Subject: Small six-axis arm to work beside people

Hello,

We run assembly cells where people and machines share one bench, and there is no room for fences. We need a small six-axis industrial arm that hands parts to our operators and stops when it touches them. We expect to take 400 a year.

It must carry 7 kg, gripper included. The load's centre lies up to 150 mm beyond the tool flange and 50 mm to its side. The reach is 717 mm from the base axis to the wrist centre. Feeders stand almost all round, so the base must turn through 340°. The tool moves at up to 1,000 mm/s. It should return to a taught point within 0.05 mm. A touch of 150 N anywhere on the moving arm must stop it, and one failed measuring channel must not hide that touch.

Grippers bolt to an ISO 9409-1-31.5-4-M5 flange. They need 24 V, a few signals and air at 5 bar close to the wrist. Nothing may hang outside the arm, because cables catch on sleeves. Cells are washed down, so we ask for IP67.

The arm stands on the floor within 350 x 300 mm, not counting plugs, and weighs no more than 60 kg. The control cabinet stands apart and is not part of this order. It takes single-phase 200 V, and the average draw should be about 500 W.

This is a premium machine. We pay for reliability, but not for idle tooling. You build precision machines in small series, so tooling should pay for itself within the first year's arms. Assembly is by fitters at benches, with hand tools.

Regards,
Head of production engineering

---

**What the arm has to hold**

The load weighs 7 × 9.81 = 69 N. Its centre lies 80 + 150 mm ahead of the wrist and 50 mm aside, so 235 mm from the wrist centre: 16.2 N m. A touch adds 150 N, which makes about 220 N at the flange.

**Design decisions**

1. **Feel the touch under the arm.** One force sensor in the pedestal carries everything above it. Torque sensors in the joints lose because a push on the shoulder towards the base axis turns no joint. The sensor is a 42CrMo4 hub and ring, joined by three beams 12 mm square. Each beam ends on a 2.5 mm leaf that gives lengthwise, so loads bend the beams. Two separate boards read six bridges each, so one channel can fail without hiding a touch. The signal is small: an estimated 11 to 15 microstrain at 150 N. The sensor cannot feel a hand squeezed between two links, as those forces cancel above it. So the arm runs only with a cabinet that also checks each motor's current, on two channels. Travel must still be cut wherever tests show that friction hides 150 N from that check.

2. **Split the reach almost evenly.** The shoulder axis lies 50 mm ahead of the base axis and the lower arm is 330 mm long. The forearm is 335 mm long and offset by 35 mm, so 337 mm in line. Together they give 717 mm.

3. **Carry the lower arm in a fork.** A one-sided shoulder would have to pass the 11.5 mm harness through the reducer, whose 14 mm bore is filled by the motor shaft. A second cheek gives the harness its own hollow trunnion, with a 45 mm bushing.

4. **Drive J1 and J2 directly, the rest by belt.** A J3 motor on the elbow's axis would reach 30 mm above it. The hollow J4 shaft's bore begins 25.5 mm above that axis, so the motor would run into the shaft and its cables. It lies in the lower arm instead, 165 mm away by belt. A J6 motor in the wrist also loses: motor and reducer are 74 + 23.5 mm long, and only 80 mm lie between J5 and the flange. J6 is driven from the forearm by belt, cross shaft and mitre gears.

5. **Use strain wave reducers on every axis.** They have no tooth play to spoil the 0.05 mm, and each brings its own crossed roller bearing. Holding torques, each axis in its worst pose:

| Axis | Needed | Rated | Peak |
|---|---|---|---|
| J2 | 69 × 0.90 = 62 N m, about 117 with the arm's estimated weight | 140 | 229 |
| J3 | 69 × 0.57 = 39 N m, about 52 with the forearm | 57 | 113 |
| J4 | 16.2 N m, about 17 with the wrist's estimated weight | 20 | 44 |
| J5 | 16.2 N m, about 17 with the wrist's estimated weight | 24 | 37 |
| J6 | 69 × 0.05 = 3.4 N m | 14 | 30 |

   J1 turns about the vertical and lifts nothing. A 150 N touch at the flange asks it for 150 × 0.80 = 120 N m, against a peak of 204. Its bearing allows 410 N m of tilt. J1 and J2 at their peaks together ask an estimated 380. That leaves 7%, to be confirmed with weighed links.

6. **Stop J1 after more than 340°.** With 3° beyond each end, 14° are left. One 20 mm buffer at 70.5 mm radius takes 16°. So a fixed dog holds back a free ring, and the shoulder turns on until it meets the ring's buffer. At the drive's peak the buffer bears 204 / 0.0705 = 2,900 N on 201 mm², or 14 MPa. J2 has a steel dog between two polyurethane pads: 229 / 0.052 = 4,400 N on 14 × 13.4 mm, or 23 MPa.

7. **Keep every cable inside.** The harness rolls round the J1 tower, crosses J2 and J3 through hollow trunnions, and runs through the middle of J4. An acetal liner keeps it off the spinning J4 shaft. A valve in the forearm feeds two air outlets beside the 24 V tool socket.

8. **Cast the housings in sand.** There are 13 different aluminium castings. Dies for all of them would not pay at 400 arms a year. Milling the lower arm from solid would start with 0.447 × 0.184 × 0.134 m of aluminium for its two halves, or 30 kg. A356 with walls of about 5 mm follows the outer shape, and mainly seats and joints are milled.

9. **Split the lower arm beside its motor.** The J2 motor's flange is 104 mm over its corners and cannot pass its 70 mm pilot bore. It enters from the open side, and the joint lies 1 mm beyond its end. The two halves carry bearings that must line up, so their dowel holes are reamed together and the halves stay a pair.

10. **Close it against washing.** Rotary lip seals guard the trunnions, an axial lip seal runs under the shoulder, and an O-ring closes the arm's joint. Covers press 1 mm foam to 0.7 mm, set by a pad at each screw, so a fitter cannot crush it.

**Making**

- Housings and covers: A356, sand cast and milled. Draft is 1.5°, with 2 mm of stock on machined faces.
- Foot and top plate: cast iron, faced and drilled.
- Force sensor: turned from 42CrMo4, then its beams are milled free.
- Shafts, trunnions and tool flange: C45, turned. The trunnions are nickel plated because water reaches them outside their seals. The tool flange and outside screws are only blackened, and need a rustproof finish before release.
- Motor plates, bearing retainers, connector plate and J1 stop pieces: laser cut steel.
- Trough lining: moulded PA6. Foam and rubber gaskets: die cut.
- Bought: motors with brakes and absolute encoders, reducers, belts, pulleys, mitre gears, bearings, seals and connectors.

**Assembly and service**

1. Build the pedestal with its gauges and boards. It is calibrated and exchanged as one unit.
2. Fit the J1 motor, reducer and stop dog to the base. Bolt the base down, add the stop ring, tie in the harness loop and add the shoulder.
3. Fit the J2 and J3 drives to the open lower arm, plug in the J2 motor, then lower it between the cheeks and push it left on to its pilot.
4. Build the wrist into the forearm and the forearm on to the elbow. Thread the wrist harness through J4, then put the elbow on to the left prong.
5. Close the lower arm with its right half, then push in the trunnions. They find their bearings' axes before they are screwed down.
6. Thread the arm harness, tension the belts on their slotted plates, close the covers and set each axis to zero at its marks. The reducers are greased as they are fitted.

The harness parts at plugs behind the shoulder cover, the right arm cover and the elbow cap. The encoder cells sit behind a lid on the base.

**Check against the brief**

- Payload 7 kg at the given offset: met on rated torque by all axes but J3. J3 keeps only 5 of its 57 N m, on estimated link weights, so it isn't shown until the forearm is weighed.
- Reach 717 mm: met. Base turn 340°: met, with stops 3° beyond each end.
- Tool speed 1,000 mm/s: met for sweeps about the base axis. They ask 72°/s of J1 at 0.80 m and 286°/s at 0.20 m, and it can do 300. Close to full stretch, straight moves in or out are slower.
- Return within 0.05 mm: to be tested.
- Stop at 150 N with one channel failed: missed for a squeezed hand until each joint's friction is measured and travel is cut to suit; otherwise to be tested.
- Flange, 24 V, signals and 5 bar air: met, with four M5 on a 31.5 mm circle, six inputs, two outputs and two air ports. No outside cables: missed. The arm's own run inside, but the gripper's lead and hoses run outside from the forearm. A close jacket from forearm to gripper must cover them; how it is held has to be worked out, and how far J5 and J6 can then turn has to be tested.
- IP67: to be tested.
- Floor space: met, 297 × 236 mm.
- Mass: to be weighed. It is specified at 57 kg, to which the links' estimated masses add up.
- 200 V: met, by 200 V motors. Average 500 W: to be tested.
- Tooling paid back in a year: not costed. Patterns, mould and jigs must be priced against 400 arms.

**Weak spots**

- A 150 N push down on the flange at full stretch takes J2 to about 229 N m and J3 to 115. That is J2's whole peak and slightly over J3's, so the controller must be set to trip at 120 N there, with J2 at about 207 N m and J3 at 102.
- With the drives cut, the J1 and J2 stops suit the stretched arm at 1,000 mm/s. It brings J1's buffer 6 J of the 25 it takes, and J2's pad 6 J plus 117 × 7 / 52 = 16 J from its weight, of 34. They do not suit full joint speed, which J1 can come close to even at that tool speed when the tool is near the base axis. So the arm runs only with a cabinet whose safety-rated monitor cuts the drives once the tool passes 1,000 mm/s or a joint nears its stop too fast for it. The monitor's delay has still to be checked against what the stops can take. For J3's rubber sleeve and J5's bare steel pin, that must first be worked out.
- J4 and J6 have no end stops. They must not be wound on by hand with the brake released. Stops to save J4's harness and the gripper's lead are still to be drawn.
- The wrist harness twists 190° each way, over 295 mm of cable between its ties. It is a wearing part, changed at overhaul; tests must show how many twists it lasts.
- Moving J5 turns J6 by 1 in 80, and the controller corrects it.

**Squeezed hands, caught sleeves and a runaway arm**

The model below still lacks any cut in travel, the jacket and stops for J4 and J6. All hold up its release, and so do the sums for J3's and J5's stops and the tests of the current check and of the speed monitor's delay.

design.py (build123d, millimetres) builds the pieces and their assembly, and ends with product, the parts list, where each made piece names the folder of its shop programs. Its other words: bodies: what moves as one, the first standing still; joins: how the copies of a body hold; joints: a tree, each at 0 in the pose drawn; stops: copies that meet at the end of a range; couples: gears, screws, belts and cables; followers: pushed along until they touch; order: each copy with the way it comes from, and how far; show: about six seconds of the product at work; stands: false if it is held, hung or bolted down; mounted: what a wall, door or bench holds; pushed: stays until it is moved on; yearly: how many are made in a year; spec: the ratings, loads, sizes and flows of such a product; drives: what moves each axis; tools: tool points with their payload; harnesses: wires and cables with their ends, holds and runs, cut to length; tolerances: datums, sizes and fits that matter, by piece. Part 1 of 5:

FILE: design.py
"""Six-axis collaborative arm on a force-sensing pedestal: 7 kg payload, 717 mm reach.

The robot faces -x and its left side is -y. Each link is drawn about its own axis, with the lower arm upright
and the forearm level. A cast piece is its outer body, less the room that the core leaves, less its machining."""

import math
from functools import cache
from typing import NamedTuple

from build123d import *


# ---------------------------------------------------------------- axes and pose
J2_X, J2_Z = -50, 457
ARM, OFFSET, FORE, HAND = 330, 35, 335, 80  # J2 to J3, J3 up to J4, J3 to wrist centre, wrist centre to flange
J1_RANGE, J2_RANGE, J3_RANGE, J5_RANGE = (-170, 170), (-100, 66), (-56, 178), (-120, 120)
OVERTRAVEL = 3  # degrees from the end of a range to its stop
LEAN, RISE, NOD = 24, 16, 0
UP, DOWN, LEFT, RIGHT, FRONT, REAR = (0, 0, 1), (0, 0, -1), (0, -1, 0), (0, 1, 0), (-1, 0, 0), (1, 0, 0)

# ---------------------------------------------------------------- shop sizes
WALL, COVER_WALL, STOCK, RIDGE, DRAFT = 5, 3.5, 2, 3, 1.5  # sand castings
LAND, GASKET, SQUEEZED = 7, 0.5, 0.4  # gasket land; sheet, free and fitted
SPONGE, COVER_GAP, PAD = 1, 0.7, {3: 5.5, 4: 7}  # the covers' foam, free and fitted; the pads round their screws that set the gap
CORD, CORD_GROOVE, CORD_DEPTH = 1.5, 2, 1.2  # O-rings and their grooves
LEAD_IN, SLIP = 0.5, 0.02  # chamfer of seats; a spigot's clearance
EDGE_BREAK = 0.3  # on every cut edge that a hand meets; the solids leave it out
SLOT_PLAY = 1  # a dowel that only clocks its piece stands in a slot, so much longer than wide
SEAT_PRESS, JOURNAL_PRESS = 0.01, 0.004  # interference of a bearing in its housing (M7) and on its shaft (k5)
PIN_PRESS, HUB_WASHER_T = 0.025, 3  # interference of a pin that only its fit holds; the washer that clamps a keyed hub
PITCH = {3: 0.5, 4: 0.7, 5: 0.8, 6: 1, 8: 1.25, 10: 1.5, 12: 1.75, 16: 1.5}
CLEAR = {3: 3.4, 4: 4.5, 5: 5.5, 6: 6.6, 8: 9, 10: 11, 12: 13.5}  # ISO 273 medium
HEAD = {3: 5.5, 4: 7, 5: 8.5, 6: 10, 8: 13, 10: 16, 12: 18}  # ISO 4762
SOCKET = {3: 2.5, 4: 3, 5: 4, 6: 5, 8: 6, 10: 8, 12: 10}
BUTTON = {3: (5.7, 2), 4: (7.6, 2.5), 6: (10.5, 4)}  # ISO 7380: head and socket
COUNTERSINK = {3: 6.72, 4: 8.96}  # ISO 10642
TIE_H, SOCKET_TAIL, AIR_TAIL, HOSE = 6.5, 9, 14, 3  # tie mounts; what sockets reach inside; a hose thin enough for J4's twist

# ---------------------------------------------------------------- skins
# A row: centre x, z; tilt; half depth, half width; corner depth, corner width; crown of front and back, belly of the sides; crease
SECTIONS = 40
SHOULDER_ROWS = [
    (0, 295, 0, 86, 85.5, 50, 50, 8, 8, 0),
    (-2, 320, 0, 82, 98, 50, 54, 7, 6, 0),
    (-7, 346, 2, 73, 109, 45, 52, 5, 2.5, 4),
    (-17, 376, 8, 62, 115.5, 30, 40, 3, 0, 16),
    (-32, 412, 18, 61, 115.5, 20, 30, 2.5, 0, 26),
    (J2_X, J2_Z, 22, 67, 115.5, 19, 28, 2.5, 0, 26)]
ARM_ROWS = [
    (2, 0, 0, 63, 73, 10, 12, 2, 0, 0),
    (3, 30, 0, 63.5, 73.5, 14, 19, 2, 0, 0),
    (6.5, 60, 0, 60.5, 74, 25, 32, 2, 0, 0),
    (10, 85, 0, 58, 75, 33, 38, 2, 0, 0),
    (11.5, 100, 0, 56.5, 82, 42, 46, 2, 0, 0),
    (13.5, 118, 0, 55, 100, 42, 54, 2, 0, 4),
    (14, 136, 0, 54, 112, 33, 42, 2, 0, 14),
    (14, 160, 0, 54, 113.5, 23, 25, 2.5, 0, 20),
    (13, 200, 2, 52.5, 113.5, 22, 24, 2.5, 0, 20),
    (8, 262, 5, 51.5, 113.5, 22, 24, 2.5, 0, 20),
    (0, ARM, 7, 52, 113.5, 22, 24, 2.5, 0, 20)]
ELBOW_ROWS = [
    (-92.5, OFFSET, 90, 51.5, 52, 14, 13, 2, 0, 0),
    (-50, 35.5, 90, 53, 57, 13, 12, 2.5, 0, 0),
    (-28, 32, 90, 57, 58, 12, 11, 2.5, 0, 0),
    (2, 20, 90, 69, 58, 12, 11, 2.5, 0, 0),
    (36, 19.5, 90, 69, 58, 12, 11, 2.5, 0, 0),
    (55.5, 14, 90, 62.5, 57.5, 13, 12, 2.5, 0, 0)]
CAP_ROWS = [
    (54, 15, 90, 63.5, 57.5, 13, 12, 2.5, 0, 0),
    (62, 6.5, 90, 53, 55, 15, 14, 2.5, 0, 0),
    (69, 0, 90, 41, 51, 16, 15, 2.5, 0, 0),
    (73, -4, 90, 29, 44, 16, 15, 2.5, 0, 0)]
FOREARM_ROWS = [
    (248.5, 0, 90, 51.5, 52, 14, 13, 2, 0, 8),
    (200, 0, 90, 51.5, 52, 16, 13, 2, 0, 8),
    (125, 0, 90, 51.5, 52, 17, 13, 2, 0, 8),
    (55, 0, 90, 48.5, 52, 15, 13, 2, 0, 8),
    (0, 0, 90, 43.3, 52, 13, 13, 1.2, 0, 8)]

# ---------------------------------------------------------------- pedestal
FOOT_R, FOOT_HALF, FOOT_TOP, FOOT_PILOT, FOOT_WELL = 126.5, 117.5, 22, 190, 19.5
LUG_R, LUG_W, FLOOR_BOLT_R, FLOOR_BOLT_PITCH, FLOOR_DOWEL = 149, 50, 136, 24, 100
RING_R, RING_IN, RING_TOP, BRIM_R, BRIM_TOP, BRIM_PCD = 105, 91, 78, 117, 30, 223
HUB_R, HUB_BORE, HUB_TOP, HUB_PCD = 55, 50, 80, 84
BEAM_W, BEAM_LOW, BEAM_TOP, BEAM_ROOT = 12, 47, 59, 4.5
LEAF_AT, LEAF_T, LEAF_L, LEAF_GAP = 76, 2.5, 48, 8  # the leaf across each beam's outer end, and the slot behind it
FOAM = 3
BEAMS, GAUGE_R, GAUGE_L, GAUGE_W, GAUGE_T = (60, 180, 300), 63, 6, 5, 0.3
BRIM_DOWEL, HUB_DOWEL, BASE_DOWEL = 180, 30, (84, -58)  # angles on the screw circles; x and y
PEDESTAL, PLATE_WAIST, PLATE_WELL, WELL_R, PLATE_SPIGOT, PLATE_EYE = 127, 110, 99, 80, 2, (65, 100)
BOX_X, BOX_END, BOX_Z, BOX_W, BOX_H, BOX_EDGE = 100, 156, 54, 58, 42, 4
BOARD_L, BOARD_W, BOARD_T, BOARD_CORNER, BOARD_Y, STANDOFF = 84, 52, 1.6, 3, 34, 5
BOARD_HOLES = [(x, y) for x in (-37, 37) for y in (-21, 21)]

# ---------------------------------------------------------------- base and J1
BASE_SQUARE, BASE_FLANGE, BASE_BOLT, BASE_TOP = 190, 145, 80, 296
BASE_R_LOW, BASE_R_TOP = 92, 86
PANEL_X, PANEL_W, PANEL_H, PANEL_Z, PANEL_T = 98, 100, 136, 213, 4
LID_Y, LID_W, LID_H, LID_Z, LID_T = -87.5, 84, 118, 208, 3
CELLS_Z, CELL_PITCH = 190, 27
TROUGH, TOWER_R, TOWER_TOP, J1_MOTOR, J1_SEAT = 228, 59, 308, 296, 305
GUSSETS, GUSSET_FOOT, RAMP_END = (88, 135, 180, 225, 314), 165, 84  # under the trough; angle at which its floor begins
GLIDE_IN, GLIDE_OUT, GLIDE_T, GLIDE_TOP, GLIDE_ARC = 60.5, 79, 1.5, 290, (122, 348)  # lining of the trough
J1_STOP_ANGLE, J1_STOP_ARM, J1_DOG_ARC = 266, 10, 19  # where the stop ring's arm points; half the angles of arm and dog
STOP_RING_R, STOP_RING_T, STOP_RING_PLAY, J1_DOG_R, J1_STOP_PIN = 50, 10, 0.2, 56, (5, 14)
J1_BUFFER_R, J1_BUFFER_D, J1_BUFFER_L = 70.5, 16, 20
SKIRT_SEAL_D, SKIRT_SEAL_H = 166, 4
LOOP_R, LOOP_FIXED, LOOP_MOVING, LOOP_LOW, LOOP_HIGH = 70, 112, 125, 231, 314  # harness loop round J1
LOOP_TOE = 22  # the moving tie points inward, the way that the loop is drawn round the tower

# ---------------------------------------------------------------- shoulder and J2
SKIRT, SADDLE, CHEEK_IN, CHEEK_OUT, SEAM = 297, 372, 76.5, 115.5, 92
CHEEK_CAST, CHEEK_LAND = 78, 40  # the cheeks' inner faces are milled down to so far below J2; further down they stay as cast, and stand back
SIDE_CUTTER, CUTTER_PATH = 125, 84  # it reaches between the cheeks from an arc round their noses
SADDLE_WALL, J1_HEADS, J1_HUB_R, J1_PILOT = 12, 365, 46.5, 1.5
TAG, FLOAT = 0.8, 0.4  # a ring terminal; the play in which a trunnion finds its bearing's axis before it is screwed down
J2_STOP_R, J2_DOG, J2_GROOVE, J2_GROOVE_DEPTH = 52, 14, 16, 16  # a screw's dog point in a groove of the drum
J2_STOP_M, J2_STOP_HEAD, J2_STOP_KEY = 16, (22, 5), 8  # M16 x 1.5
J2_PAD_W, J2_PAD_H, J2_PAD_ENDS, J2_PAD_R, J2_PAD_BACK = 14, 15, (-8, 20), 51.1, 13.5  # a pad lies on a chord; degrees from its foot to the groove's end
J2_POST, J3_POST, J3_POST_TURN, POST_L = (-16, 52, -7), (-4.5, 51, 9), -40, 40  # posts that hold the harness still through the trunnions
DISC_D, DISC_T, DISC_SCREW, GREASE_R, GREASE_ANGLE = 90, 5.5, 25, 28, 90
EYE_X, EYE_Z = 38, 312  # transport bosses
DRUM_R, DRUM_HALF, SPLIT = 65, 75, 33
J2_SEAT, J2_MOTOR, J2_BEARING, J2_TRUNNION, J2_TRUNNION_PCD, TRUNNION_T = -67, -58, 57, 84, 72, 4  # along y
SHOULDER_COVER_SCREWS = [(-100, 480), (-27, 507), (26, 391), (0, 320), (-62, 368)]
SHOULDER_COVER_GRIP = 3.5  # under the screws' heads, so that the lowest has a whole seat where the cover runs out
# A cutter follows three tangent arcs round the cover's low edge, and leaves it a blunt land
TRIM_CUTTER, TRIM_PATH, TRIM_DEPTH = 10, [(-62.5, 342), (-45, 324.5), (-26, 312), (29, 316), (49.5, 352)], 5.5

# ---------------------------------------------------------------- lower arm and J3
PRONG_IN, PRONG_FLOOR, CROTCH = 73, 80, 210
SCOOP_AT, SCOOP_TILT = (-52, 73), 16
ARM_COVER_SCREWS = [(-30, 159), (14, 119), (58.5, 159), (42, 338), (-5, 372.5), (-42, 323)]
SPLIT_SCREWS = [(0, -54.5), (-33.5, 85), (52.5, 85), (-4, 195), (50, 195)]
CROTCH_DOWEL, DRUM_DOWEL, DRUM_DOWEL_R, SPLIT_PIN, SPLIT_LUG = (23, 195), -70, 53.5, (6, 20), 12  # the drum's dowel is given by angle and radius
SPLIT_SEAL_R, SPLIT_SEAL = 60, [(63, 155), (60.5, 205.5), (-14.5, 205.5), (-35, 133), (-38.5, 99)]  # the O-ring's line
J3_SEAT, J3_WEB, J3_BEARING, J3_TRUNNION, J3_TRUNNION_PCD = -47, -83, 58, 81, 52  # along y
J3_MOTOR, J3_BELT_Y, J3_BELT_TILT, J3_PLATE_T = -82, -100, 7, 4
J3_PLATE_SLOTS = [(-38, -22), (-38, 22), (-53, -22), (-53, 22)]  # along and across the belt
BUFFER, BUFFER_D, BUFFER_SEAT = (-62, 10), 19, -58.5
J3_LUGS, J3_LUG_D = [(-26.5, -56.7), (53.5, -24.8)], 13  # from J3; the buffer meets one at each end of its travel

# ---------------------------------------------------------------- elbow and J4
ELBOW_FRONT, ELBOW_REAR, ELBOW_R, ELBOW_HALF = -89, 52, 51, 72
J4_SEAT, J4_WALL, J4_MOTOR, J4_BELT_X, NECK_D = -81, -37.5, -19.5, -28.5, 86  # along x
CAP_SCREWS = [(y, z) for y in (-46, 46) for z in (-36, 56)]

# ---------------------------------------------------------------- forearm and wrist
FOREARM_END, FOREARM_SEAM, FORK_IN, FORK_DEEP = 245, 40, 28, 54
FOREARM_COVER_SCREWS = [(-37, 0), (0, 37), (0, -37), (120, 44), (120, -44), (236, 44), (236, -44)]
EQUIPMENT_HOLES, PANEL_FACE, PANEL_RISE = [(15, 26), (15, -26)], 52.8, 2.3  # each cover's raised panel, with two M4 holes for the user's brackets
TOOL_SOCKET, SOCKET_SEAT, VALVE_AT, VALVE_SEAT = (140, -21), 48.5, (204, -23), 41
VALVE_TOP, PORT_SEAT = VALVE_SEAT - SQUEEZED, 49
SOCKET_FLANGE, SOCKET_FLANGE_T, SOCKET_SCREW = 26, 2.5, 10
COVER_FLOOR, BELT_WAY, BELT_WAY_W = 49.3, 49.9, 32  # in the cover, along y: as cast, and as milled over pulleys and belt
WRIST_MOTOR, WRIST_BELT, WRIST_LIP = 35.5, 44.5, 38.5  # along y
PLATE_SLOTS, PLATE_T = [(15, 29), (-15, -29)], 3  # small motor plate
WRIST_R, WRIST_HALF, WRIST_FRONT = 43.5, 27.5, -44
J5_FACE, J5_FLANGE, J5_BEARING, J5_TRUNNION_PCD = 28.5, 34, 15.5, 36  # along y
J6_RING, ADAPTER_T, ADAPTER_SCREW = -47.5, 5, (15, 25)
J5_STOP_R, J5_STOP_PIN, J5_EAR_D, J5_OVERTRAVEL = 34, (6, 20), 12, 2  # a pin in the right cheek meets an ear on each side of the wrist
PINION_SHIM = 0.2  # chosen at assembly, so that the adapter clamps the outer rings of the pinion's bearings
PINION_SEAT, MITRE_MODULE, MITRE_TEETH, MITRE_BACK, MITRE_SCREW = -21 + PINION_SHIM, 0.8, 20, 16, 12.5
FLANGE_D, FLANGE_FACE, FLANGE_SEAM = 73, -75, -60
ISO_SPIGOT, ISO_RECESS, ISO_PCD = 40, 20, 31.5  # ISO 9409-1-31.5-4-M5


# ---------------------------------------------------------------- bought drives
class Motor(NamedTuple):
    watts: int
    square: float
    corner: float  # diameter over the corners
    flange: float
    stator: float  # ends of stator, brake and encoder, behind the flange face
    brake: float
    length: float
    pilot: float
    pcd: float
    screw: int
    shaft: float
    reach: float
    journal: float
    grams: tuple  # stator, brake, encoder, rotor


class Hat(NamedTuple):
    """Strain wave unit with a flanged flexspline and a crossed roller bearing."""
    size: int
    ratio: int
    rated: float  # largest mean torque
    outer: float
    ring: float  # circular spline
    length: float
    width: float  # of the bearing's outer ring
    outer_pcd: float
    ring_pcd: float
    count: int
    screw: int
    bore: float
    grams: int

    @property
    def cup(self):
        return round(2.54 * self.size)

    @property
    def top(self):
        """Where cup and wave generator end."""
        return self.length - 2

    @property
    def hub(self):
        """Where the wave generator's hub begins."""
        return self.top - round(self.size / 3) - CAM_HUB


class Belt(NamedTuple):
    """HTD 3M belt with its two pulleys."""
    teeth: int
    width: float
    driver: int
    driven: int

    @property
    def centres(self):
        free = BELT_PITCH * (self.teeth - (self.driver + self.driven) / 2)
        step = BELT_PITCH * (self.driven - self.driver) / (2 * math.pi)
        return (free + math.sqrt(free ** 2 - 8 * step ** 2)) / 4

    @property
    def pulley_width(self):
        return self.width + 1 + 2 * PULLEY_RIM


class Pulley(NamedTuple):
    belt: Belt
    teeth: int
    bore: int
    hub: float
    reach: float  # from the middle of the teeth to the hub's end
    flanged: bool = False  # only the motor's is, so that the belt slides on to the other

    @property
    def name(self):
        return f"Pulley {self.teeth}T" + " flanged" * self.flanged

    @property
    def screws(self):
        """The ways in which its set screws lie."""
        return {J3_BELT: (), J4_BELT: (REAR,)}.get(self.belt, (REAR, RIGHT))


BELT_PITCH, BELT_BACK, BELT_LAND, BELT_TOOTH, PULLEY_RIM = 3, 0.8, 0.38, 1.1, 0.7
LARGE = Motor(400, 80, 104, 8, 50, 74, 90, 70, 90, 5, 14, 30, 17, (1050, 420, 80, 330))
MEDIUM = Motor(200, 60, 80, 6, 46, 70, 88, 50, 70, 4, 10, 23, 12, (560, 300, 60, 180))
SMALL = Motor(100, 40, 54, 5, 40, 60, 74, 30, 46, 3, 8, 13, 8, (260, 140, 30, 80))
J2_UNIT = Hat(25, 160, 140, 110, 85, 34, 22, 102, 77, 12, 4, 14, 1310)
# J1 has the same gear in a heavier bearing (80 x 120 x 16 class, C 30 kN), which allows 410 N m of tilt; J1 and J2 at their peaks together ask 380
J1_UNIT = J2_UNIT._replace(ratio=100, outer=122, length=36, width=23, outer_pcd=97, grams=1850)
J1_ROLLERS, J1_SPIGOT, J1_THREAD, J1_DOG_THREAD = 98, 110, 8, 5.5  # roller circle; its outer ring is tapped from below, and from above for the stop's dog
J3_UNIT = Hat(20, 120, 64, 90, 70, 29, 20, 84, 62, 12, 3, 10, 810)
J4_UNIT = Hat(17, 50, 34, 80, 60, 26.5, 19, 74, 54, 8, 3, 24, 570)
J5_UNIT = Hat(17, 100, 27, 80, 59, 18.5, 14, 74, 54, 8, 3, 8, 420)
J6_UNIT = Hat(14, 80, 14, 70, 50, 23.5, 16.5, 64, 44, 8, 3, 5, 410)
J3_BELT, J4_BELT, J5_BELT, J6_BELT = Belt(140, 9, 30, 30), Belt(67, 6, 24, 40), Belt(85, 6, 24, 24), Belt(125, 6, 24, 24)
J3_WHEEL, J4_WHEEL, SMALL_WHEEL = Pulley(J3_BELT, 30, 10, 13.5, 11), Pulley(J4_BELT, 40, 24, 28, 11), Pulley(J5_BELT, 24, 8, 10.4, 6)
J3_DRIVER, SMALL_DRIVER = J3_WHEEL._replace(flanged=True), SMALL_WHEEL._replace(flanged=True)
BEARINGS = {"686": (6, 13, 5), "688": (8, 16, 5), "6900": (10, 22, 6), "6805": (25, 37, 7), "6808": (40, 52, 7), "6812": (60, 78, 10)}
F688_FLANGE_D, F688_FLANGE_T = 18, 1.1  # the flanged form of the 688
SEALS = {"J2": (60, 78, 7), "J3": (40, 52, 5), "J4": (24, 32, 4), "J5": (25, 37, 4)}
FLAT, KEY, MOTOR_SHOULDER = 0.5, 5, 12  # depth of the flats on shafts; key and shoulder of the large motor
J3_KEY, J3_KEY_L, J3_KEY_SEAT, J3_KEYWAY = 3, 10, 1.8, 1.4  # DIN 6885 A, and how deep it lies in shaft and hub
J4_KEY, J4_KEY_L, J4_KEY_SEAT, J4_KEYWAY = 2, 8, 1.2, 1  # a small one, for the hollow shaft's thin wall
BUSHINGS = {"J2": (45, 50, 35), "J3": (30, 34, 30)}  # bore, outside and length
CUP_WALL, CAM_HUB, RING_THREAD, RETAINER_T = 0.6, 7, 10, 1


# ================================================================ drawing aids
def sin(a):
    return math.sin(math.radians(a))


def cos(a):
    return math.cos(math.radians(a))


def tan(a):
    return math.tan(math.radians(a))


def polar(r, angle, z):
    return r * cos(angle), r * sin(angle), z


def ahead(at, way, distance):
    return tuple(p + distance * w for p, w in zip(at, way))


def facing(at, way, x=None):
    """The plane through at that looks along way."""
    return Plane(origin=at, x_dir=x or (RIGHT if way[0] else REAR), z_dir=way)


def side_plane(y):
    """Sketch plane at y, in x and z; it looks left."""
    return Plane.XZ.offset(-y)


def bolt_circle(at, way, pcd, count, start=None):
    """Hole centres; unless a start is given, they straddle the main axes."""
    first = 180 / count if start is None else start
    return [tuple(facing(at, way).from_local_coords(polar(pcd / 2, first + 360 * k / count, 0))) for k in range(count)]


def at_y(points, y):
    return [(x, y, z) for x, z in points]


def rod(at, way, d, length, draft=0):
    if draft:
        return Solid.make_cone(d / 2, d / 2 - length * tan(draft), length, facing(at, way))
    return Solid.make_cylinder(d / 2, length, facing(at, way))


def block(x0, x1, y0, y1, z0, z1):
    return Solid.make_box(x1 - x0, y1 - y0, z1 - z0, Plane((x0, y0, z0)))


def revolved(profile, plane=Plane.XY):
    """Corners (radius, height), or (radius, height, blend), turned about the plane's normal."""
    with BuildPart() as body:
        with BuildSketch(Plane(plane.origin, plane.x_dir, -plane.y_dir)) as half:
            with BuildLine():
                Polyline(*[p[:2] for p in profile], close=True)
            make_face()
            for r, h, blend in [p for p in profile if len(p) == 3]:
                fillet(half.vertices().sort_by_distance((r, h, 0))[0], blend)
        revolve(axis=Axis(plane.origin, plane.z_dir))
    return body.part.solid()


def slab(at, way, width, height, corner, length, draft=0, x=None):
    """A rounded rectangle drawn out from at along way."""
    with BuildPart() as body:
        for reach in (0, length) if draft else (0,):
            lean = reach * tan(draft)
            with BuildSketch(facing(ahead(at, way, reach), way, x)):
                RectangleRounded(width - 2 * lean, height - 2 * lean, corner)
        loft(ruled=True) if draft else extrude(amount=length)
    return body.part.solid()


def ridged(x0, x1):
    """Cuts the stock on a casting's end faces to a low ridge on the parting, y = 0, for draft."""
    fall = 80 * tan(DRAFT)
    with BuildPart() as room:
        with BuildSketch():
            Polygon((x0, 0), (x0 + fall, -80), (x1 - fall, -80), (x1, 0), (x1 - fall, 80), (x0 + fall, 80), align=None)
        extrude(amount=100, both=True)
    return room.part


# ---------------------------------------------------------------- lofted skins
def bow(p, start, q, end):
    """Poles of the fair curve that leaves p heading start and reaches q heading end."""
    turn, dx, dy = end - start, q[0] - p[0], q[1] - p[1]
    first = last = math.hypot(dx, dy) / 3
    if abs(turn) > 1e-4:
        full = 4 / 3 * tan(turn / 4) / tan(turn / 2) / sin(turn)
        first, last = full * (dx * sin(end) - dy * cos(end)), full * (dy * cos(start) - dx * sin(start))
    return [p, (p[0] + first * cos(start), p[1] + first * sin(start)), (q[0] - last * cos(end), q[1] - last * sin(end)), q]


def outline(row, half=False):
    """One section of a limb: crowned front and back, four corners, two sides."""
    x, z, tilt, a, b, deep, wide, crown, belly, crease = row
    lean, bulge = 2 * math.degrees(math.atan(crown / (b - wide))), 2 * math.degrees(math.atan(belly / (a - deep)))
    back = bow((a - crown, wide - b), 90 - lean, (a - crown, b - wide), 90 + lean)
    corner = bow(back[-1], 90 + lean, (a - deep, b - belly), 180 - bulge - crease)
    side = bow(corner[-1], 180 - bulge, (deep - a, b - belly), 180 + bulge)
    curves = [[(u, -v) for u, v in corner[::-1]], back, corner]

    def place(u, v):
        return Vector(x + u * cos(tilt), v, z + u * sin(tilt))

    if half:
        ends = [place(a - deep, b), place(0, b), place(0, -b), place(a - deep, -b)]
        return Wire([Edge.make_bezier(*(place(*p) for p in c)) for c in curves] + [Edge.make_line(p, q) for p, q in zip(ends, ends[1:])])
    return Wire([Edge.make_bezier(*(place(s * u, s * v) for u, v in c)) for s in (1, -1) for c in curves + [side]])


def evenly(rows):
    """Rows at even steps, on curves that pass through the given ones and never overshoot them."""
    steps = [math.hypot(b[0] - a[0], b[1] - a[1], b[4] - a[4]) for a, b in zip(rows, rows[1:])]
    rates = [[(v - u) / h for u, v in zip(a, b)] for a, b, h in zip(rows, rows[1:], steps)]
    slopes = [rates[0], *([2 * p * q / (p + q) if p * q > 0 else 0 for p, q in zip(a, b)] for a, b in zip(rates, rates[1:])), rates[-1]]
    out = []
    for i in range(SECTIONS + 1):
        s, k = i * sum(steps) / SECTIONS, 0
        while k < len(steps) - 1 and s > steps[k]:
            s, k = s - steps[k], k + 1
        t, h = s / steps[k], steps[k]
        out.append([(1 + 2 * t) * (1 - t) ** 2 * a + t * (1 - t) ** 2 * h * p + t * t * (3 - 2 * t) * b + t * t * (t - 1) * h * q
                    for a, b, p, q in zip(rows[k], rows[k + 1], slopes[k], slopes[k + 1])])
    return out


def limb(rows, wall=0, nose=True):
    """The body through the rows, or with a wall the room inside it. A nose closes it round the last row's axis."""
    inner = []
    for k, (x, z, tilt, a, b, deep, wide, *rest) in enumerate(rows):
        low, high = rows[max(k - 1, 0)], rows[min(k + 1, len(rows) - 1)]
        flare = (high[4] - low[4]) / math.dist(low[:2], high[:2])
        inner.append((x, z, tilt, a - wall, b - wall * math.hypot(1, flare), deep - 0.7 * wall, wide - 0.7 * wall, *rest))
    body = Solid.make_loft([outline(row) for row in evenly(inner)])
    if nose:
        body = body.fuse(Solid.revolve(Face(outline(inner[-1], half=True)), 180, Axis((rows[-1][0], 0, rows[-1][1]), LEFT)))
    return body


def window(skin, y, screws, boss):
    """The opening under a cover, as a sketch in x and z: a land inside the skin's outline at y, and a boss at each screw."""
    rim = (skin & block(-300, 300, y, 300, -300, 900)).faces().filter_by(GeomType.PLANE).sort_by(Axis.Y)[0]
    edge = [rim.outer_wire().position_at(k / 48) for k in range(48)]
    points = []
    for before, here, after in zip(edge[-1:] + edge, edge, edge[1:] + edge):
        inward = (after - before).normalized().cross(Vector(RIGHT)) * LAND
        spot = here + inward if inward.dot(rim.center() - here) > 0 else here - inward
        points.append((spot.X, spot.Z))
    with BuildSketch() as opening:
        with BuildLine():
            Spline(*points, periodic=True)
        make_face()
        with Locations(*screws):
            Circle(boss, mode=Mode.SUBTRACT)
    return opening.sketch


def prism(sketch, y0, y1):
    """A sketch in x and z, drawn out from y0 to y1."""
    return Solid.extrude(side_plane(y0) * sketch.faces().sort_by(SortBy.AREA)[-1], (0, y1 - y0, 0))


# ---------------------------------------------------------------- machined features
class Cut(NamedTuple):
    """One machined feature. It starts at each of spots and goes depth into the metal; way points out at the tool."""
    kind: str
    name: str
    spots: list
    way: tuple
    size: object = None
    depth: float = 0
    extra: object = None


def faced(name, at, way, width, height, above=STOCK + 2):
    """All that stands over a rectangle is milled away."""
    return Cut("face", name, [ahead(at, way, above)], way, (width, height), above)


def milled(name, spots, way, d, depth, island=0):
    """A round recess, counterbore or spot face, perhaps round an island."""
    return Cut("round", name, spots, way, d, depth, island)


def sunk(name, seats, way, d, above):
    """Counterbores down to the given seats."""
    return milled(name, [ahead(p, way, above) for p in seats], way, d, above)


def bored(name, at, way, d, depth, lead=(LEAD_IN, 45)):
    """A fine-bored seat with a lead-in: its length, and its angle to the axis."""
    return Cut("seat", name, [at], way, d, depth, lead)


def back_bored(name, at, way, d, depth, hole):
    """A recess behind a wall, cut through the wall's hole; at is its floor."""
    return Cut("back", name, [at], way, d, depth, hole)


def pocketed(name, at, way, width, height, corner, depth):
    return Cut("pocket", name, [at], way, (width, height, corner), depth)


def channelled(name, line, way, width, depth):
    """A groove as wide as its cutter, along a line on the face."""
    at = tuple(line.position_at(0))
    return Cut("groove", name, [at], way, width, depth, facing(at, way).to_local_coords(Wire(line.edges())))


def side_milled(name, arc, way):
    """A face that looks away from the spindle, cut by the back of a side cutter that follows the arc."""
    return channelled(name, arc, way, SIDE_CUTTER, 2 * STOCK)._replace(kind="under")


def relieved(name, at, way, width, height, pads, d):
    """A cover's face is lowered for its gasket, but for a pad round each screw."""
    return Cut("relief", name, [at], way, (width, height), COVER_GAP, ([facing(at, way).to_local_coords(Vector(pad)) for pad in pads], d))


def zero_mark(axis, spot, way):
    """One of two like dimples that stand side by side when the axis is at zero"""
    return Cut("mark", f"J{axis} zero mark", [ahead(spot, way, 1)], way, 2, 1.1)


def drilled(name, spots, way, d, depth):
    return Cut("drill", name, spots, way, d, depth)


def reamed(name, spots, way, d, depth, deeper=1):
    """The drill goes deeper than the reamer, but for holes that are reamed to the bottom in a jig."""
    return Cut("ream", name, spots, way, d, depth, deeper)


def slotted(name, at, way, d, depth):
    """A dowel's slot, H7 across its flanks. It points at J1's axis, so the distance from the pilot or the opposite dowel may stray."""
    return Cut("slot", name, [at], way, d, depth, facing((0, 0, 0), way).to_local_coords(Vector(at[:2])).normalized() * (SLOT_PLAY / 2))


def tapped(name, spots, way, m, depth, through=False):
    return Cut("tap", name, spots, way, m, depth, through)


def tie_seat(spot, way):
    return sunk("tie mount seat", [spot], way, 15, 2), tapped("tie mount screw", [spot], way, 4, 7)


def earth_seat(spot, way):
    return sunk("earth seat", [spot], way, 15, 2), tapped("earth screw", [spot], way, 4, 10)


def drill_point(d, depth):
    return [(d / 2, -depth), (0, -depth - d / 2 * tan(20))]


def cutter(cut):
    """What one feature takes away, below the origin."""
    size, depth = cut.size, cut.depth
    if cut.kind in ("face", "flat"):
        return block(-size[0] / 2, size[0] / 2, -size[1] / 2, size[1] / 2, -depth, 0)
    if cut.kind == "pocket":
        return slab((0, 0, -depth), UP, *size, depth)
    if cut.kind == "relief":
        return cutter(cut._replace(kind="face")) - [rod((pad.X, pad.Y, 0), DOWN, cut.extra[1], depth) for pad in cut.extra[0]]
    r = size / 2
    if cut.kind in ("groove", "under"):
        band = Face(cut.extra.offset_2d(r))
        return Solid.extrude((band - Face(cut.extra.offset_2d(-r))).face() if cut.extra.is_closed else band, (0, 0, -depth))
    if cut.kind == "slot":
        with BuildSketch() as slot:
            SlotCenterPoint((0, 0), cut.extra, size)
        return Solid.extrude(slot.face(), (0, 0, -depth))
    if cut.kind == "seat":
        lead, angle = cut.extra
        return revolved([(0, 0), (r + lead * tan(angle), 0), (r, -lead), (r, -depth), (0, -depth)])
    if cut.kind == "mark":
        return revolved([(0, 0), (r, 0), (r, -depth), (0, -depth - r * tan(31))])
    if cut.kind == "drill":
        return revolved([(0, 0), (r, 0), *drill_point(size, depth + 0.5)])
    if cut.kind == "sink":
        return revolved([(0, 0), (cut.extra / 2, 0), (r, r - cut.extra / 2), *drill_point(size, depth + 0.5)])
    if cut.kind == "ream":
        return revolved(list(dict.fromkeys([(0, 0), (r, 0), (r, -depth), (r - 0.1, -depth), *drill_point(size - 0.2, depth + cut.extra)])))
    if cut.kind == "tap":
        core, thread = size - PITCH[size], depth + 2 * PITCH[size] * cut.extra
        return revolved([(0, 0), (r, 0), (r, -thread), (core / 2, -thread), *drill_point(core, thread + 2 * PITCH[size])])
    island = cut.extra / 2 if cut.kind == "round" else 0
    return revolved([(island, 0), (r, 0), (r, -depth), (island, -depth)])


def machined(blank, cuts):
    """The blank with its features cut."""
    with BuildPart() as piece:
        add(blank)
        add([tool.moved(facing(spot, cut.way).location) for cut in cuts for tool in [cutter(cut)] for spot in cut.spots], mode=Mode.SUBTRACT)
    return piece.part


def hollowed(outer, *rooms):
    with BuildPart() as casting:
        add(outer)
        for room in rooms:
            add(room, mode=Mode.SUBTRACT)
    return casting.part


# ---------------------------------------------------------------- turned outlines
def stepped(start, *steps, edge=0.3, inside=False):
    """Corners (radius, height) of a turned outline. steps: (diameter, end); every outer corner is chamfered."""
    sign, corners = -1 if inside else 1, []
    for k, (d, end) in enumerate(steps):
        drops = [min(edge, sign * (d - steps[j][0]) / 2 - 0.5) if 0 <= j < len(steps) else edge for j in (k - 1, k + 1)]
        first, last = [drop if drop > 0.1 and d else 0 for drop in drops]
        corners += [(d / 2 - sign * first, start), (d / 2, start + first), (d / 2, end - last), (d / 2 - sign * last, end)]
        start = end
    return list(dict.fromkeys(corners))


class Turned(NamedTuple):
    """Outside and bore, both from low z to high, and what is milled afterwards."""
    outside: list
    bore: list = ()
    cuts: list = ()


def turned(piece):
    axis = [(0, piece.outside[0][1]), (0, piece.outside[-1][1])]
    bore = list(piece.bore or axis)
    on_axis = [k for k, (r, _) in enumerate(bore) if not r]
    blank = revolved(list(dict.fromkeys(piece.outside)) + [p for k, p in enumerate(bore) if k not in on_axis[1:-1]][::-1])
    return machined(blank, piece.cuts) if piece.cuts else hollowed(blank)


def ring_of(z, pcd, count, start=None):
    return bolt_circle((0, 0, z), UP, pcd, count, start)


# ================================================================ pedestal
def square_of(half, z):
    return [(x, y, z) for x in (-half, half) for y in (-half, half)]


def board_posts(z):
    return [(x, y + side * BOARD_Y, z) for side in (1, -1) for x, y in BOARD_HOLES]


def box_screws(x):
    return [(x, y, BOX_Z + z) for y in (-24, 24) for z in (-16, 16)]


def base_dowels():
    return [(side * BASE_DOWEL[0], side * BASE_DOWEL[1], PEDESTAL) for side in (-1, 1)]


BOX_SOCKETS = [(BOX_END, y, BOX_Z) for y in (12.5, -12.5)]
BOX_VENT = ((BOX_X + BOX_END) / 2, -BOX_W / 2, BOX_Z)  # air that was shut in would push on the top plate, and read as a force
FLOOR_BOLTS = [ahead(polar(FLOOR_BOLT_R, lug, FOOT_TOP), polar(1, lug + side, 0), FLOOR_BOLT_PITCH / 2)
               for lug in range(45, 360, 90) for side in (-90, 90)]


@cache
def foot_outer():
    with BuildPart() as foot:
        with BuildSketch(Plane.XY.offset(-STOCK)) as plan:
            Circle(FOOT_R)
            with Locations((FOOT_HALF - FOOT_R, 0)):
                Rectangle(2 * FOOT_R + 1, 2 * FOOT_HALF + 1, mode=Mode.INTERSECT)
            for turn in (45, -45):
                RectangleRounded(2 * LUG_R, LUG_W, 14, rotation=turn)
            fillet([v for v in plan.vertices() if abs(math.hypot(v.X, v.Y) - FOOT_R) < 0.01 and min(abs(v.X), abs(v.Y)) > 60], 6)
        extrude(amount=FOOT_TOP + 2 * STOCK, taper=DRAFT)
    return foot.part


FOOT_FACES = [
    faced("floor face", (0, 0, 0), DOWN, 260, 244),
    faced("sensor face", (0, 0, FOOT_TOP), UP, 260, 244),
    bored("sensor pilot", (0, 0, FOOT_TOP), UP, FOOT_PILOT, FOOT_TOP - FOOT_WELL)]
FOOT_HOLES = [
    drilled("floor bolts", FLOOR_BOLTS, UP, CLEAR[10], FOOT_TOP),
    reamed("floor dowels", [(0, y, 0) for y in (-FLOOR_DOWEL, FLOOR_DOWEL)], DOWN, 8, 10, 0),
    tapped("sensor screws", bolt_circle((0, 0, FOOT_TOP), UP, BRIM_PCD, 8), UP, 6, 14),
    tapped("board posts", board_posts(FOOT_WELL), UP, 3, 7)]
FOOT_SLOT = slotted("sensor dowel", polar(BRIM_PCD / 2, BRIM_DOWEL, FOOT_TOP), UP, 5, 9)


def make_foot():
    return machined(foot_outer(), [*FOOT_FACES, *FOOT_HOLES, FOOT_SLOT])


def sensor_windows():
    """The three openings between the gauged beams."""
    with BuildSketch() as windows:
        Circle(RING_IN - 2)
        Circle(HUB_R + 1, mode=Mode.SUBTRACT)
        with PolarLocations(LEAF_AT, len(BEAMS), BEAMS[0]):
            Rectangle(2 * LEAF_AT, BEAM_W, mode=Mode.SUBTRACT)
            Rectangle(RING_IN, 2 * RING_IN, align=(Align.MIN, Align.CENTER), mode=Mode.SUBTRACT)
        fillet([v for v in windows.vertices() if abs(v.Y) > 1], BEAM_ROOT)
    return windows.sketch


def sensor_slots():
    with BuildSketch() as slots:
        with PolarLocations(LEAF_AT + LEAF_T + LEAF_GAP / 2, len(BEAMS), BEAMS[0]):
            SlotOverall(LEAF_L, LEAF_GAP, rotation=90)
    return slots.sketch


SENSOR_BLANK = Turned(stepped(FOOT_TOP - 2, (FOOT_PILOT - 2 * SLIP, FOOT_TOP), (2 * BRIM_R, BRIM_TOP), (2 * RING_R, RING_TOP), (2 * HUB_R, HUB_TOP), edge=0.6),
                      stepped(FOOT_TOP - 2, (2 * RING_IN, BEAM_LOW), (HUB_BORE, HUB_TOP), edge=0.6, inside=True))
SENSOR_CUTS = [
    drilled("foot screws", ring_of(BRIM_TOP, BRIM_PCD, 8), UP, CLEAR[6], BRIM_TOP - FOOT_TOP),
    reamed("foot dowel", [polar(BRIM_PCD / 2, BRIM_DOWEL, BRIM_TOP)], UP, 5, BRIM_TOP - FOOT_TOP + 1),
    tapped("top plate screws", ring_of(HUB_TOP, HUB_PCD, 6, 0), UP, 10, 20),
    reamed("top plate dowel", [polar(HUB_PCD / 2, HUB_DOWEL, HUB_TOP)], UP, 8, 13),
    milled("beam tops", [(0, 0, RING_TOP)], UP, 2 * (RING_IN - 1), RING_TOP - BEAM_TOP, 2 * HUB_R + 1),
    pocketed("box face", (BOX_X + 11, 0, RING_TOP), UP, 22, 96, 10.5, RING_TOP - BRIM_TOP - 2),
    drilled("cable way", [(BOX_X, 0, BOX_Z)], REAR, 20, 14),
    tapped("box screws", box_screws(BOX_X), REAR, 4, 7)]


def make_sensor_body():
    """An outer ring on the foot and a hub under the top plate, joined only by three beams.

    Each beam ends on a leaf that gives along it, so every load bends the beams, and most at the hub, where the gauges lie."""
    with BuildPart() as body:
        add(turned(SENSOR_BLANK))
        extrude(sensor_windows(), amount=HUB_TOP, mode=Mode.SUBTRACT)
        extrude(sensor_slots(), amount=HUB_TOP, mode=Mode.SUBTRACT)
    return machined(body.part, SENSOR_CUTS)


@cache
def top_plate_outer():
    with BuildPart() as plate:
        for z, half, corner in ((85, 113, 40), (90, FOOT_HALF - 0.6, 37), (PLATE_WAIST, FOOT_HALF, 37), (PEDESTAL + STOCK, 96, 9)):
            with BuildSketch(Plane.XY.offset(z)) as plan:
                Rectangle(2 * half, 2 * half)
                chamfer(plan.vertices(), corner)
                fillet(plan.vertices(), 8)
        loft(ruled=True)
        add(rod((0, 0, 86), DOWN, 2 * RING_R + 1, 86 - HUB_TOP + PLATE_SPIGOT + STOCK, 3))
        add(revolved([(0, PLATE_WAIST + 1), (WELL_R - 4, PLATE_WAIST + 1, 3), (WELL_R - 2, PEDESTAL + 4), (0, PEDESTAL + 4)]), mode=Mode.SUBTRACT)
    return plate.part


TOP_PLATE_FACES = [
    faced("base face", (0, 0, PEDESTAL), UP, 210, 210),
    bored("well", (0, 0, PEDESTAL), UP, 2 * WELL_R, PEDESTAL - PLATE_WELL),
    faced("spigot end", (0, 0, HUB_TOP - PLATE_SPIGOT), DOWN, 216, 216),
    milled("hub face", [(0, 0, HUB_TOP - PLATE_SPIGOT)], DOWN, 216, PLATE_SPIGOT, HUB_BORE - 2 * SLIP)]
TOP_PLATE_SIDES = [cut for way in (LEFT, RIGHT) for y in [way[1] * (FOOT_HALF - 1)] for cut in (
    faced("side", (0, y, PLATE_EYE[1]), way, 170, 40),
    tapped("eyebolt holes", [(x, y, PLATE_EYE[1]) for x in (-PLATE_EYE[0], PLATE_EYE[0])], way, 8, 14))]
TOP_PLATE_HOLES = [
    drilled("hub screws", ring_of(PLATE_WELL, HUB_PCD, 6, 0), UP, CLEAR[10], PLATE_WELL - HUB_TOP),
    reamed("hub dowel", [polar(HUB_PCD / 2, HUB_DOWEL, HUB_TOP)], DOWN, 8, 9, 0),
    reamed("base dowels", base_dowels(), UP, 8, 13, 0),
    tapped("base bolts", square_of(BASE_BOLT, PEDESTAL), UP, 10, 21)]


def make_top_plate():
    return machined(top_plate_outer(), TOP_PLATE_FACES + TOP_PLATE_SIDES + TOP_PLATE_HOLES)


SENSOR_BOX_CUTS = [
    faced("joint face", (BOX_X, 0, BOX_Z), FRONT, BOX_W, BOX_H, 2),
    pocketed("cable room", (BOX_X, 0, BOX_Z), FRONT, 42, 26, 9, BOX_END - BOX_X - 6),
    drilled("screws", box_screws(BOX_X), FRONT, CLEAR[4], 46),
    faced("socket face", (BOX_END, 0, BOX_Z), REAR, BOX_W, BOX_H, 2),
    sunk("screw heads", box_screws(BOX_X + 45), REAR, 7.5, BOX_END - BOX_X - 45),
    tapped("sockets", BOX_SOCKETS, REAR, 16, 6, through=True),
    tapped("vent", [BOX_VENT], LEFT, 8, 8, through=True)]


def make_sensor_box():
    return machined(slab((BOX_X, 0, BOX_Z), REAR, BOX_W, BOX_H, BOX_EDGE, BOX_END - BOX_X), SENSOR_BOX_CUTS)


# ================================================================ base
TROUGH_TIE = polar(LOOP_R + 1, LOOP_FIXED, LOOP_LOW)
SILL_EARTH = polar(LOOP_R + 1, 10, 158)  # behind the connector plate


def panel_screws(x):
    return [(x, y, PANEL_Z + z) for y in (-44, 44) for z in (-62, 0, 62)]


def lid_screws(y):
    return [(x, y, LID_Z + z) for x in (-35, 35) for z in (-52, 52)]


def j1_unit_screws(z):
    """Three beside each flat of the motor."""
    return [polar(J1_UNIT.outer_pcd / 2, flat + turn, z) for flat in range(0, 360, 90) for turn in (-20, 0, 20)]


def holder_screws(y):
    return [(x, y, CELLS_Z + 35) for x in (-14, 14)]


@cache
def base_outer():
    low = PEDESTAL - STOCK
    with BuildPart() as base:
        add(revolved([(0, low), (BASE_R_LOW + 0.8, low), (BASE_R_TOP, BASE_TOP + STOCK), (TOWER_R, BASE_TOP + STOCK),
                      (TOWER_R - 0.5, TOWER_TOP + STOCK), (0, TOWER_TOP + STOCK)]))
        for end, width, top in ((PANEL_X + 5.5, PANEL_W + 16, 283), (88, 140, 279)):  # connector box, in two steps
            box = slab((end / 2, 0, low), UP, end, width, 5, top - low, 1.2)
            add(box.fillet(3, box.edges().group_by(Axis.Z)[-1]))
        for z, size in ((low, 1), (LID_Z + LID_H / 2 + 1, 0.965), (BASE_TOP - 2, 0.84)):  # the lid's pad, blended into the cone
            with BuildSketch(Plane.XY.offset(z)) as pad:
                Polygon(*[(size * x, size * y) for x, y in ((0, 0), (-81, -42), (-47, LID_Y - 5), (47, LID_Y - 5), (80, -60))], align=None)
                fillet(pad.vertices().group_by(Axis.Y)[0], 12 * size)
        loft(ruled=True)
        add(slab((86, 0, 280), UP, 16, 22, 3, 13, 5))  # zero mark lug
        add(slab((0, 0, low), UP, BASE_SQUARE, BASE_SQUARE, 12, BASE_FLANGE - low, DRAFT))
    return base.part


@cache
def base_room():
    """Motor room and tower, the trough that the harness rolls in, and two windows"""
    low, high = PEDESTAL - STOCK, TOWER_TOP + STOCK
    with BuildPart() as room:
        add(slab((55, 0, PANEL_Z), REAR, 76, 114, 8, PANEL_X + 9 - 55))
        with BuildSketch(Plane.XY.offset(TROUGH - 10)):  # ramp up into the trough
            SlotArc(Edge.make_circle(LOOP_R + 1.5, end_angle=RAMP_END - 8), 19)
        extrude(amount=16)
        add(rod((0, 0, TROUGH - 6), UP, 2 * TOWER_R + 4, 80), mode=Mode.SUBTRACT)
        add(revolved([(0, low), (82, low), (82, BASE_FLANGE - 4), (86.5, BASE_FLANGE + 4), (84, TROUGH - 6, 3), (TOWER_R - WALL, TROUGH - 6, 3),
                      (TOWER_R - WALL, J1_MOTOR - STOCK), (LARGE.pilot / 2 - STOCK, J1_MOTOR - STOCK), (LARGE.pilot / 2 - STOCK, high), (0, high)]))
        add(revolved([(TOWER_R + 1, TROUGH, 3), (83.7, TROUGH, 3), (BASE_R_TOP - WALL, BASE_TOP + STOCK), (TOWER_R, BASE_TOP + STOCK)]))
        add(block(-60, 60, LID_Y, LID_Y + 11, BASE_FLANGE - 6, TROUGH - 3), mode=Mode.SUBTRACT)  # behind the lid's screws
        add(slab((0, -60, CELLS_Z), LEFT, 61, 61, 9, 7 - LID_Y - 60))
        add(rod(polar(LOOP_R + 1, LOOP_FIXED, TROUGH - 4), UP, 15, LOOP_LOW - TROUGH + 4), mode=Mode.SUBTRACT)
        add(slab((SILL_EARTH[0] + 8, SILL_EARTH[1], SILL_EARTH[2] + 1.5), DOWN, 28, 12, 5.5, 16), mode=Mode.SUBTRACT)
        with BuildSketch(*[Plane.XZ.rotated((0, 0, angle)) for angle in GUSSETS]):  # they lead the tower's moment into the wall
            Polygon((90, GUSSET_FOOT - 7), (90, TROUGH - 1), (TOWER_R - 4, TROUGH - 1), (TOWER_R - 4, TROUGH - 11), align=None)
        extrude(amount=3, both=True, mode=Mode.SUBTRACT)
    return room.part


BASE_CUTS = [
    faced("pedestal face", (4, 0, PEDESTAL), DOWN, 210, 200),
    drilled("base bolts", square_of(BASE_BOLT, PEDESTAL), DOWN, CLEAR[10], BASE_FLANGE - PEDESTAL),
    reamed("locating dowel", base_dowels()[:1], DOWN, 8, 9),
    slotted("clocking dowel", base_dowels()[1], DOWN, 8, 9),
    faced("tower top", (0, 0, TOWER_TOP), UP, 124, 124),
    milled("rim", [(0, 0, BASE_TOP + 3)], UP, 2 * BASE_R_TOP + 8, 3, 2 * TOWER_R + 16),
    milled("skirt seal seat", [(0, 0, BASE_TOP)], UP, SKIRT_SEAL_D, SKIRT_SEAL_H, 2 * TOWER_R + 16),
    bored("reducer seat", (0, 0, TOWER_TOP), UP, J1_SPIGOT, TOWER_TOP - J1_SEAT),
    bored("motor pilot", (0, 0, J1_SEAT), UP, LARGE.pilot, J1_SEAT - J1_MOTOR + 3),
    back_bored("motor face", (0, 0, J1_MOTOR), UP, LARGE.corner + 3, 4, LARGE.pilot),
    drilled("reducer screws", j1_unit_screws(J1_SEAT), UP, CLEAR[4], J1_SEAT - J1_MOTOR),
    tapped("motor screws", bolt_circle((0, 0, J1_SEAT), UP, LARGE.pcd, 4), UP, 5, J1_SEAT - J1_MOTOR, through=True),
    sunk("bolt seats", square_of(BASE_BOLT, BASE_FLANGE - 1), UP, 18, 2),
    tapped("tie mount", [TROUGH_TIE], UP, 4, 9, through=True),
    *earth_seat(SILL_EARTH, UP),
    faced("connector face", (PANEL_X, 0, 206), REAR, 124, 159, 8),
    tapped("connector plate screws", panel_screws(PANEL_X), REAR, 4, 8),
    faced("lid face", (0, LID_Y, 211.5), LEFT, 112, 133, 6),
    tapped("lid screws", lid_screws(LID_Y), LEFT, 4, 6),
    tapped("battery holder screws", holder_screws(LID_Y), LEFT, 3, 6),
    zero_mark(1, (93.2, 0, 289), REAR)]


def make_base():
    return machined(hollowed(base_outer(), base_room()), BASE_CUTS)

def lining_body(wall):
    """The outside of the lining, or with a wall the room in it."""
    inner, outer, floor, flare = GLIDE_IN + wall, GLIDE_OUT - wall, TROUGH + wall, 1.2
    with BuildPart() as body:
        with BuildSketch(Plane.XZ.rotated((0, 0, GLIDE_ARC[0]))) as section:
            Polygon((inner, floor), (outer, floor), (outer + flare, GLIDE_TOP), (inner - flare, GLIDE_TOP), align=None)
            fillet(section.vertices().group_by(Axis.Y)[0], 4 - wall)
        revolve(axis=Axis.Z, revolution_arc=GLIDE_ARC[1] - GLIDE_ARC[0])
        for end, side in zip(GLIDE_ARC, (1, -1)):  # the ends slope, for draft
            with BuildSketch(Plane.YZ.rotated((0, 0, end))):
                Polygon((-side, GLIDE_TOP + 20), (5 * side, TROUGH - 1), (-side, TROUGH - 1), align=None)
            extrude(amount=BASE_R_LOW, dir=polar(1, end, 0), mode=Mode.SUBTRACT)
    return body.part


def make_trough_lining():
    """The harness rolls in it, clear of the rough casting"""
    return hollowed(lining_body(0), lining_body(GLIDE_T))


# J1's stop. 340 degrees leave no room for a buffer between two lugs, so a dog on the reducer's fixed ring picks up the arm of a ring
# that turns freely on its output, and carries it on until one of the arm's two buffers meets a buttress of the shoulder.
# The drive's 204 N m press a buffer with 14 MPa; it takes 25 J in 5 mm, and the stretched arm brings 6 J at the tool's 1000 mm/s.
J1_STOP_SWING = J1_RANGE[1] + OVERTRAVEL + J1_STOP_ARM + J1_DOG_ARC - 180
J1_BUFFERS = [facing(polar(J1_BUFFER_R, side * J1_STOP_ARM, STOP_RING_T / 2), polar(1, side * (J1_STOP_ARM + 90), 0), UP) for side in (-1, 1)]
STOP_RING_PLANE = Plane((0, 0, J1_SEAT + J1_UNIT.width + 0.5), polar(1, J1_STOP_ANGLE, 0), UP)
J1_DOG_PLANE = Plane((0, 0, J1_SEAT + J1_UNIT.width), polar(-1, J1_STOP_ANGLE, 0), UP)


def dog_screws(z, middle=0):
    return [polar(J1_DOG_R, middle + turn, z) for turn in (-12.5, 12.5)]


def dog_pins(z, middle=0):
    return [polar(J1_DOG_R, middle + turn, z) for turn in (-4, 4)]


def sector(radius, half):
    with BuildSketch() as wedge:
        Circle(radius)
        Polygon((0, 0), polar(2 * radius, -half, 0)[:2], polar(2 * radius, half, 0)[:2], align=None, mode=Mode.INTERSECT)
    return wedge.sketch


def stop_ring_blank():
    with BuildPart() as ring:
        with BuildSketch() as plan:
            Circle(STOP_RING_R)
            add(sector(J1_BUFFER_R + J1_BUFFER_D / 2, J1_STOP_ARM))
            fillet([v for v in plan.vertices() if abs(v.Y) > 1], 2)
            Circle(J1_UNIT.ring / 2 + STOP_RING_PLAY, mode=Mode.SUBTRACT)
        extrude(amount=STOP_RING_T)
    return ring.part


def j1_dog_blank():
    with BuildPart() as dog:
        with BuildSketch() as plan:
            add(sector(J1_UNIT.outer / 2 + 0.5, J1_DOG_ARC))
            Circle(STOP_RING_R + 0.6, mode=Mode.SUBTRACT)
            fillet([v for v in plan.vertices() if abs(v.Y) > 1], 1.5)
        extrude(amount=STOP_RING_T)
    return dog.part


STOP_RING_CUTS = [tapped("buffer", [tuple(seat.origin)], tuple(seat.z_dir), 5, 7) for seat in J1_BUFFERS]
DOG_GRIP, DOG_PIN_HOLE = 5.5, 5.1  # the pins are tight in the reducer only, so their distance may stray
J1_DOG_CUTS = [
    sunk("screw heads", dog_screws(DOG_GRIP), UP, 7.5, STOP_RING_T - DOG_GRIP),
    drilled("screws", dog_screws(DOG_GRIP), UP, CLEAR[4], DOG_GRIP),
    reamed("pins", dog_pins(STOP_RING_T), UP, DOG_PIN_HOLE, STOP_RING_T + 0.5)]


def make_j1_stop_ring():
    return machined(stop_ring_blank(), STOP_RING_CUTS)


def make_j1_stop_dog():
    return machined(j1_dog_blank(), J1_DOG_CUTS)


LID_BACK = LID_Y - COVER_GAP


@cache
def battery_lid_outer():
    with BuildPart() as lid:
        add(slab((0, LID_Y + STOCK, LID_Z), LEFT, LID_W, LID_H, 5, STOCK + COVER_GAP + LID_T + 0.5, 2))
        for y, width, height in ((LID_BACK - LID_T, 80, 96), (LID_BACK - LID_T - 4.5, 72, 84)):
            with BuildSketch(facing((0, y, LID_Z), LEFT)):
                RectangleRounded(width, height, 5)
        loft(ruled=True)
    return lid.part


BATTERY_LID_CUTS = [
    faced("pads", (0, LID_Y, LID_Z), RIGHT, LID_W + 4, LID_H + 4),
    relieved("gasket face", (0, LID_Y, LID_Z), RIGHT, LID_W + 4, LID_H + 4, lid_screws(LID_Y), PAD[4]),
    pocketed("holder room", (0, LID_BACK, LID_Z), RIGHT, 64, 76, 11, 4.5),
    pocketed("lip room, alike at both ends", (0, LID_BACK, LID_Z), RIGHT, 48, 105, 3.5, 1.3),
    sunk("screw seats", lid_screws(LID_BACK - LID_T), LEFT, 8, 4),
    drilled("screws", lid_screws(LID_BACK - LID_T), LEFT, CLEAR[4], LID_T + COVER_GAP)]


def make_battery_lid():
    return machined(battery_lid_outer(), BATTERY_LID_CUTS)


CONNECTOR_AT, AIR_INLET_AT, EXHAUST_AT, EARTH_AT = (10, 205), (-26, 172), (-26, 205), (-26, 255)  # y and z on the plate


def connector_screws(x):
    return [(x, CONNECTOR_AT[0] + y, CONNECTOR_AT[1] + z) for y in (-16, 16) for z in (-41.5, 41.5)]  # size 10B housing


def make_connector_plate():
    with BuildPart() as plate:
        with BuildSketch(Plane.YZ.offset(PANEL_X + SQUEEZED)):
            with Locations((0, PANEL_Z)):
                RectangleRounded(PANEL_W, PANEL_H, 5)
            with Locations(CONNECTOR_AT):
                RectangleRounded(35, 65, 3, mode=Mode.SUBTRACT)
            with Locations(*[p[1:] for p in panel_screws(0)]):
                Circle(CLEAR[4] / 2, mode=Mode.SUBTRACT)
            with Locations(EARTH_AT, *[p[1:] for p in connector_screws(0)]):
                Circle(4 / 2, mode=Mode.SUBTRACT)
            with Locations(AIR_INLET_AT, EXHAUST_AT):
                Circle(10 / 2, mode=Mode.SUBTRACT)
        extrude(amount=PANEL_T)
    return plate.part


# ================================================================ shoulder
J2 = (J2_X, 0, J2_Z)
J1_OUT, J2_RING = J1_SEAT + J1_UNIT.length, J2_SEAT - J2_UNIT.length
J1_HUB_LOW = J1_OUT - J1_PILOT - 1.5  # as cast
CHEEK_TILT = SHOULDER_ROWS[-1][2]
DISC_SEAT = DISC_T - CHEEK_OUT
CHEEK_TIE, CHEEK_EARTH, SKIRT_TIE = (-8, 89.5, 402), (-40, 90, 380), polar(LOOP_R + 1, LOOP_MOVING, LOOP_HIGH)
J2_STOP = (J2_X + J2_STOP_R * cos(DRUM_DOWEL - LEAN), SEAM, J2_Z + J2_STOP_R * sin(DRUM_DOWEL - LEAN))  # the drum's dowel goes in by its hole
ACCESS = (J2_X + SPLIT_SCREWS[0][1] * sin(LEAN), J2_Z + SPLIT_SCREWS[0][1] * cos(LEAN))  # to the drum's screw


def on_j2(y):
    return J2_X, y, J2_Z


def round_cheek(y):
    return Edge.make_three_point_arc(*[(J2_X + CUTTER_PATH * cos(CHEEK_TILT + turn), y, J2_Z + CUTTER_PATH * sin(CHEEK_TILT + turn)) for turn in (-10, 90, 190)])


def disc_screws(y):
    return [(J2_X + x, y, J2_Z + z) for x, z, _ in square_of(DISC_SCREW, 0)]


@cache
def shoulder_skin():
    return limb(SHOULDER_ROWS)


@cache
def shoulder_window():
    return window(shoulder_skin(), SEAM, SHOULDER_COVER_SCREWS, 6)


def shoulder_gap(grow=0):
    """The room between the cheeks, over the saddle."""
    with BuildPart() as gap:
        with BuildSketch(Plane.XZ) as profile:
            Polygon((-135, 275 - 1.4 * grow), (-42, SADDLE - grow), (34, SADDLE - grow), (100, 318 - 1.3 * grow), (100, 545), (-135, 545), align=None)
            fillet([v for v in profile.vertices() if abs(v.X) < 50], 22 - grow)
        extrude(amount=CHEEK_CAST + grow, both=True)
        fillet([e for e in gap.edges() if abs(e.center().Y) > 1 and e.center().Z < SADDLE + 1], 16 + grow)
    return gap.part


@cache
def shoulder_fork():
    """The gap, with stock on the lands beside the drum, and the pocket for the J2 reducer in the left cheek."""
    with BuildPart() as fork:
        add(shoulder_gap())
        for side in (-1, 1):
            land = block(-80, 80, *sorted((side * (CHEEK_IN - STOCK), side * SEAM)), -CHEEK_LAND, 72)
            add(Pos(J2) * Rot(0, -CHEEK_TILT, 0) * land, mode=Mode.SUBTRACT)
        add(revolved([(0, 70), (58, 70), (57.5, 95.5), (46, 95.5), (44.5, 97), (J2_UNIT.ring / 2 - STOCK, 97), (J2_UNIT.ring / 2 - STOCK, -J2_RING - STOCK),
                      (0, -J2_RING - STOCK)], facing(J2, LEFT)))
    return fork.part


@cache
def shoulder_outer():
    with BuildPart() as body:
        add(shoulder_skin())
        for x in (-EYE_X, EYE_X):
            for way in (LEFT, RIGHT):
                add(rod((x, 70 * way[1], EYE_Z), way, 21, SEAM + 1.5 - 70, 5))
        add(block(-200, 200, SEAM + STOCK, 200, 0, 600), mode=Mode.SUBTRACT)
    return body.part
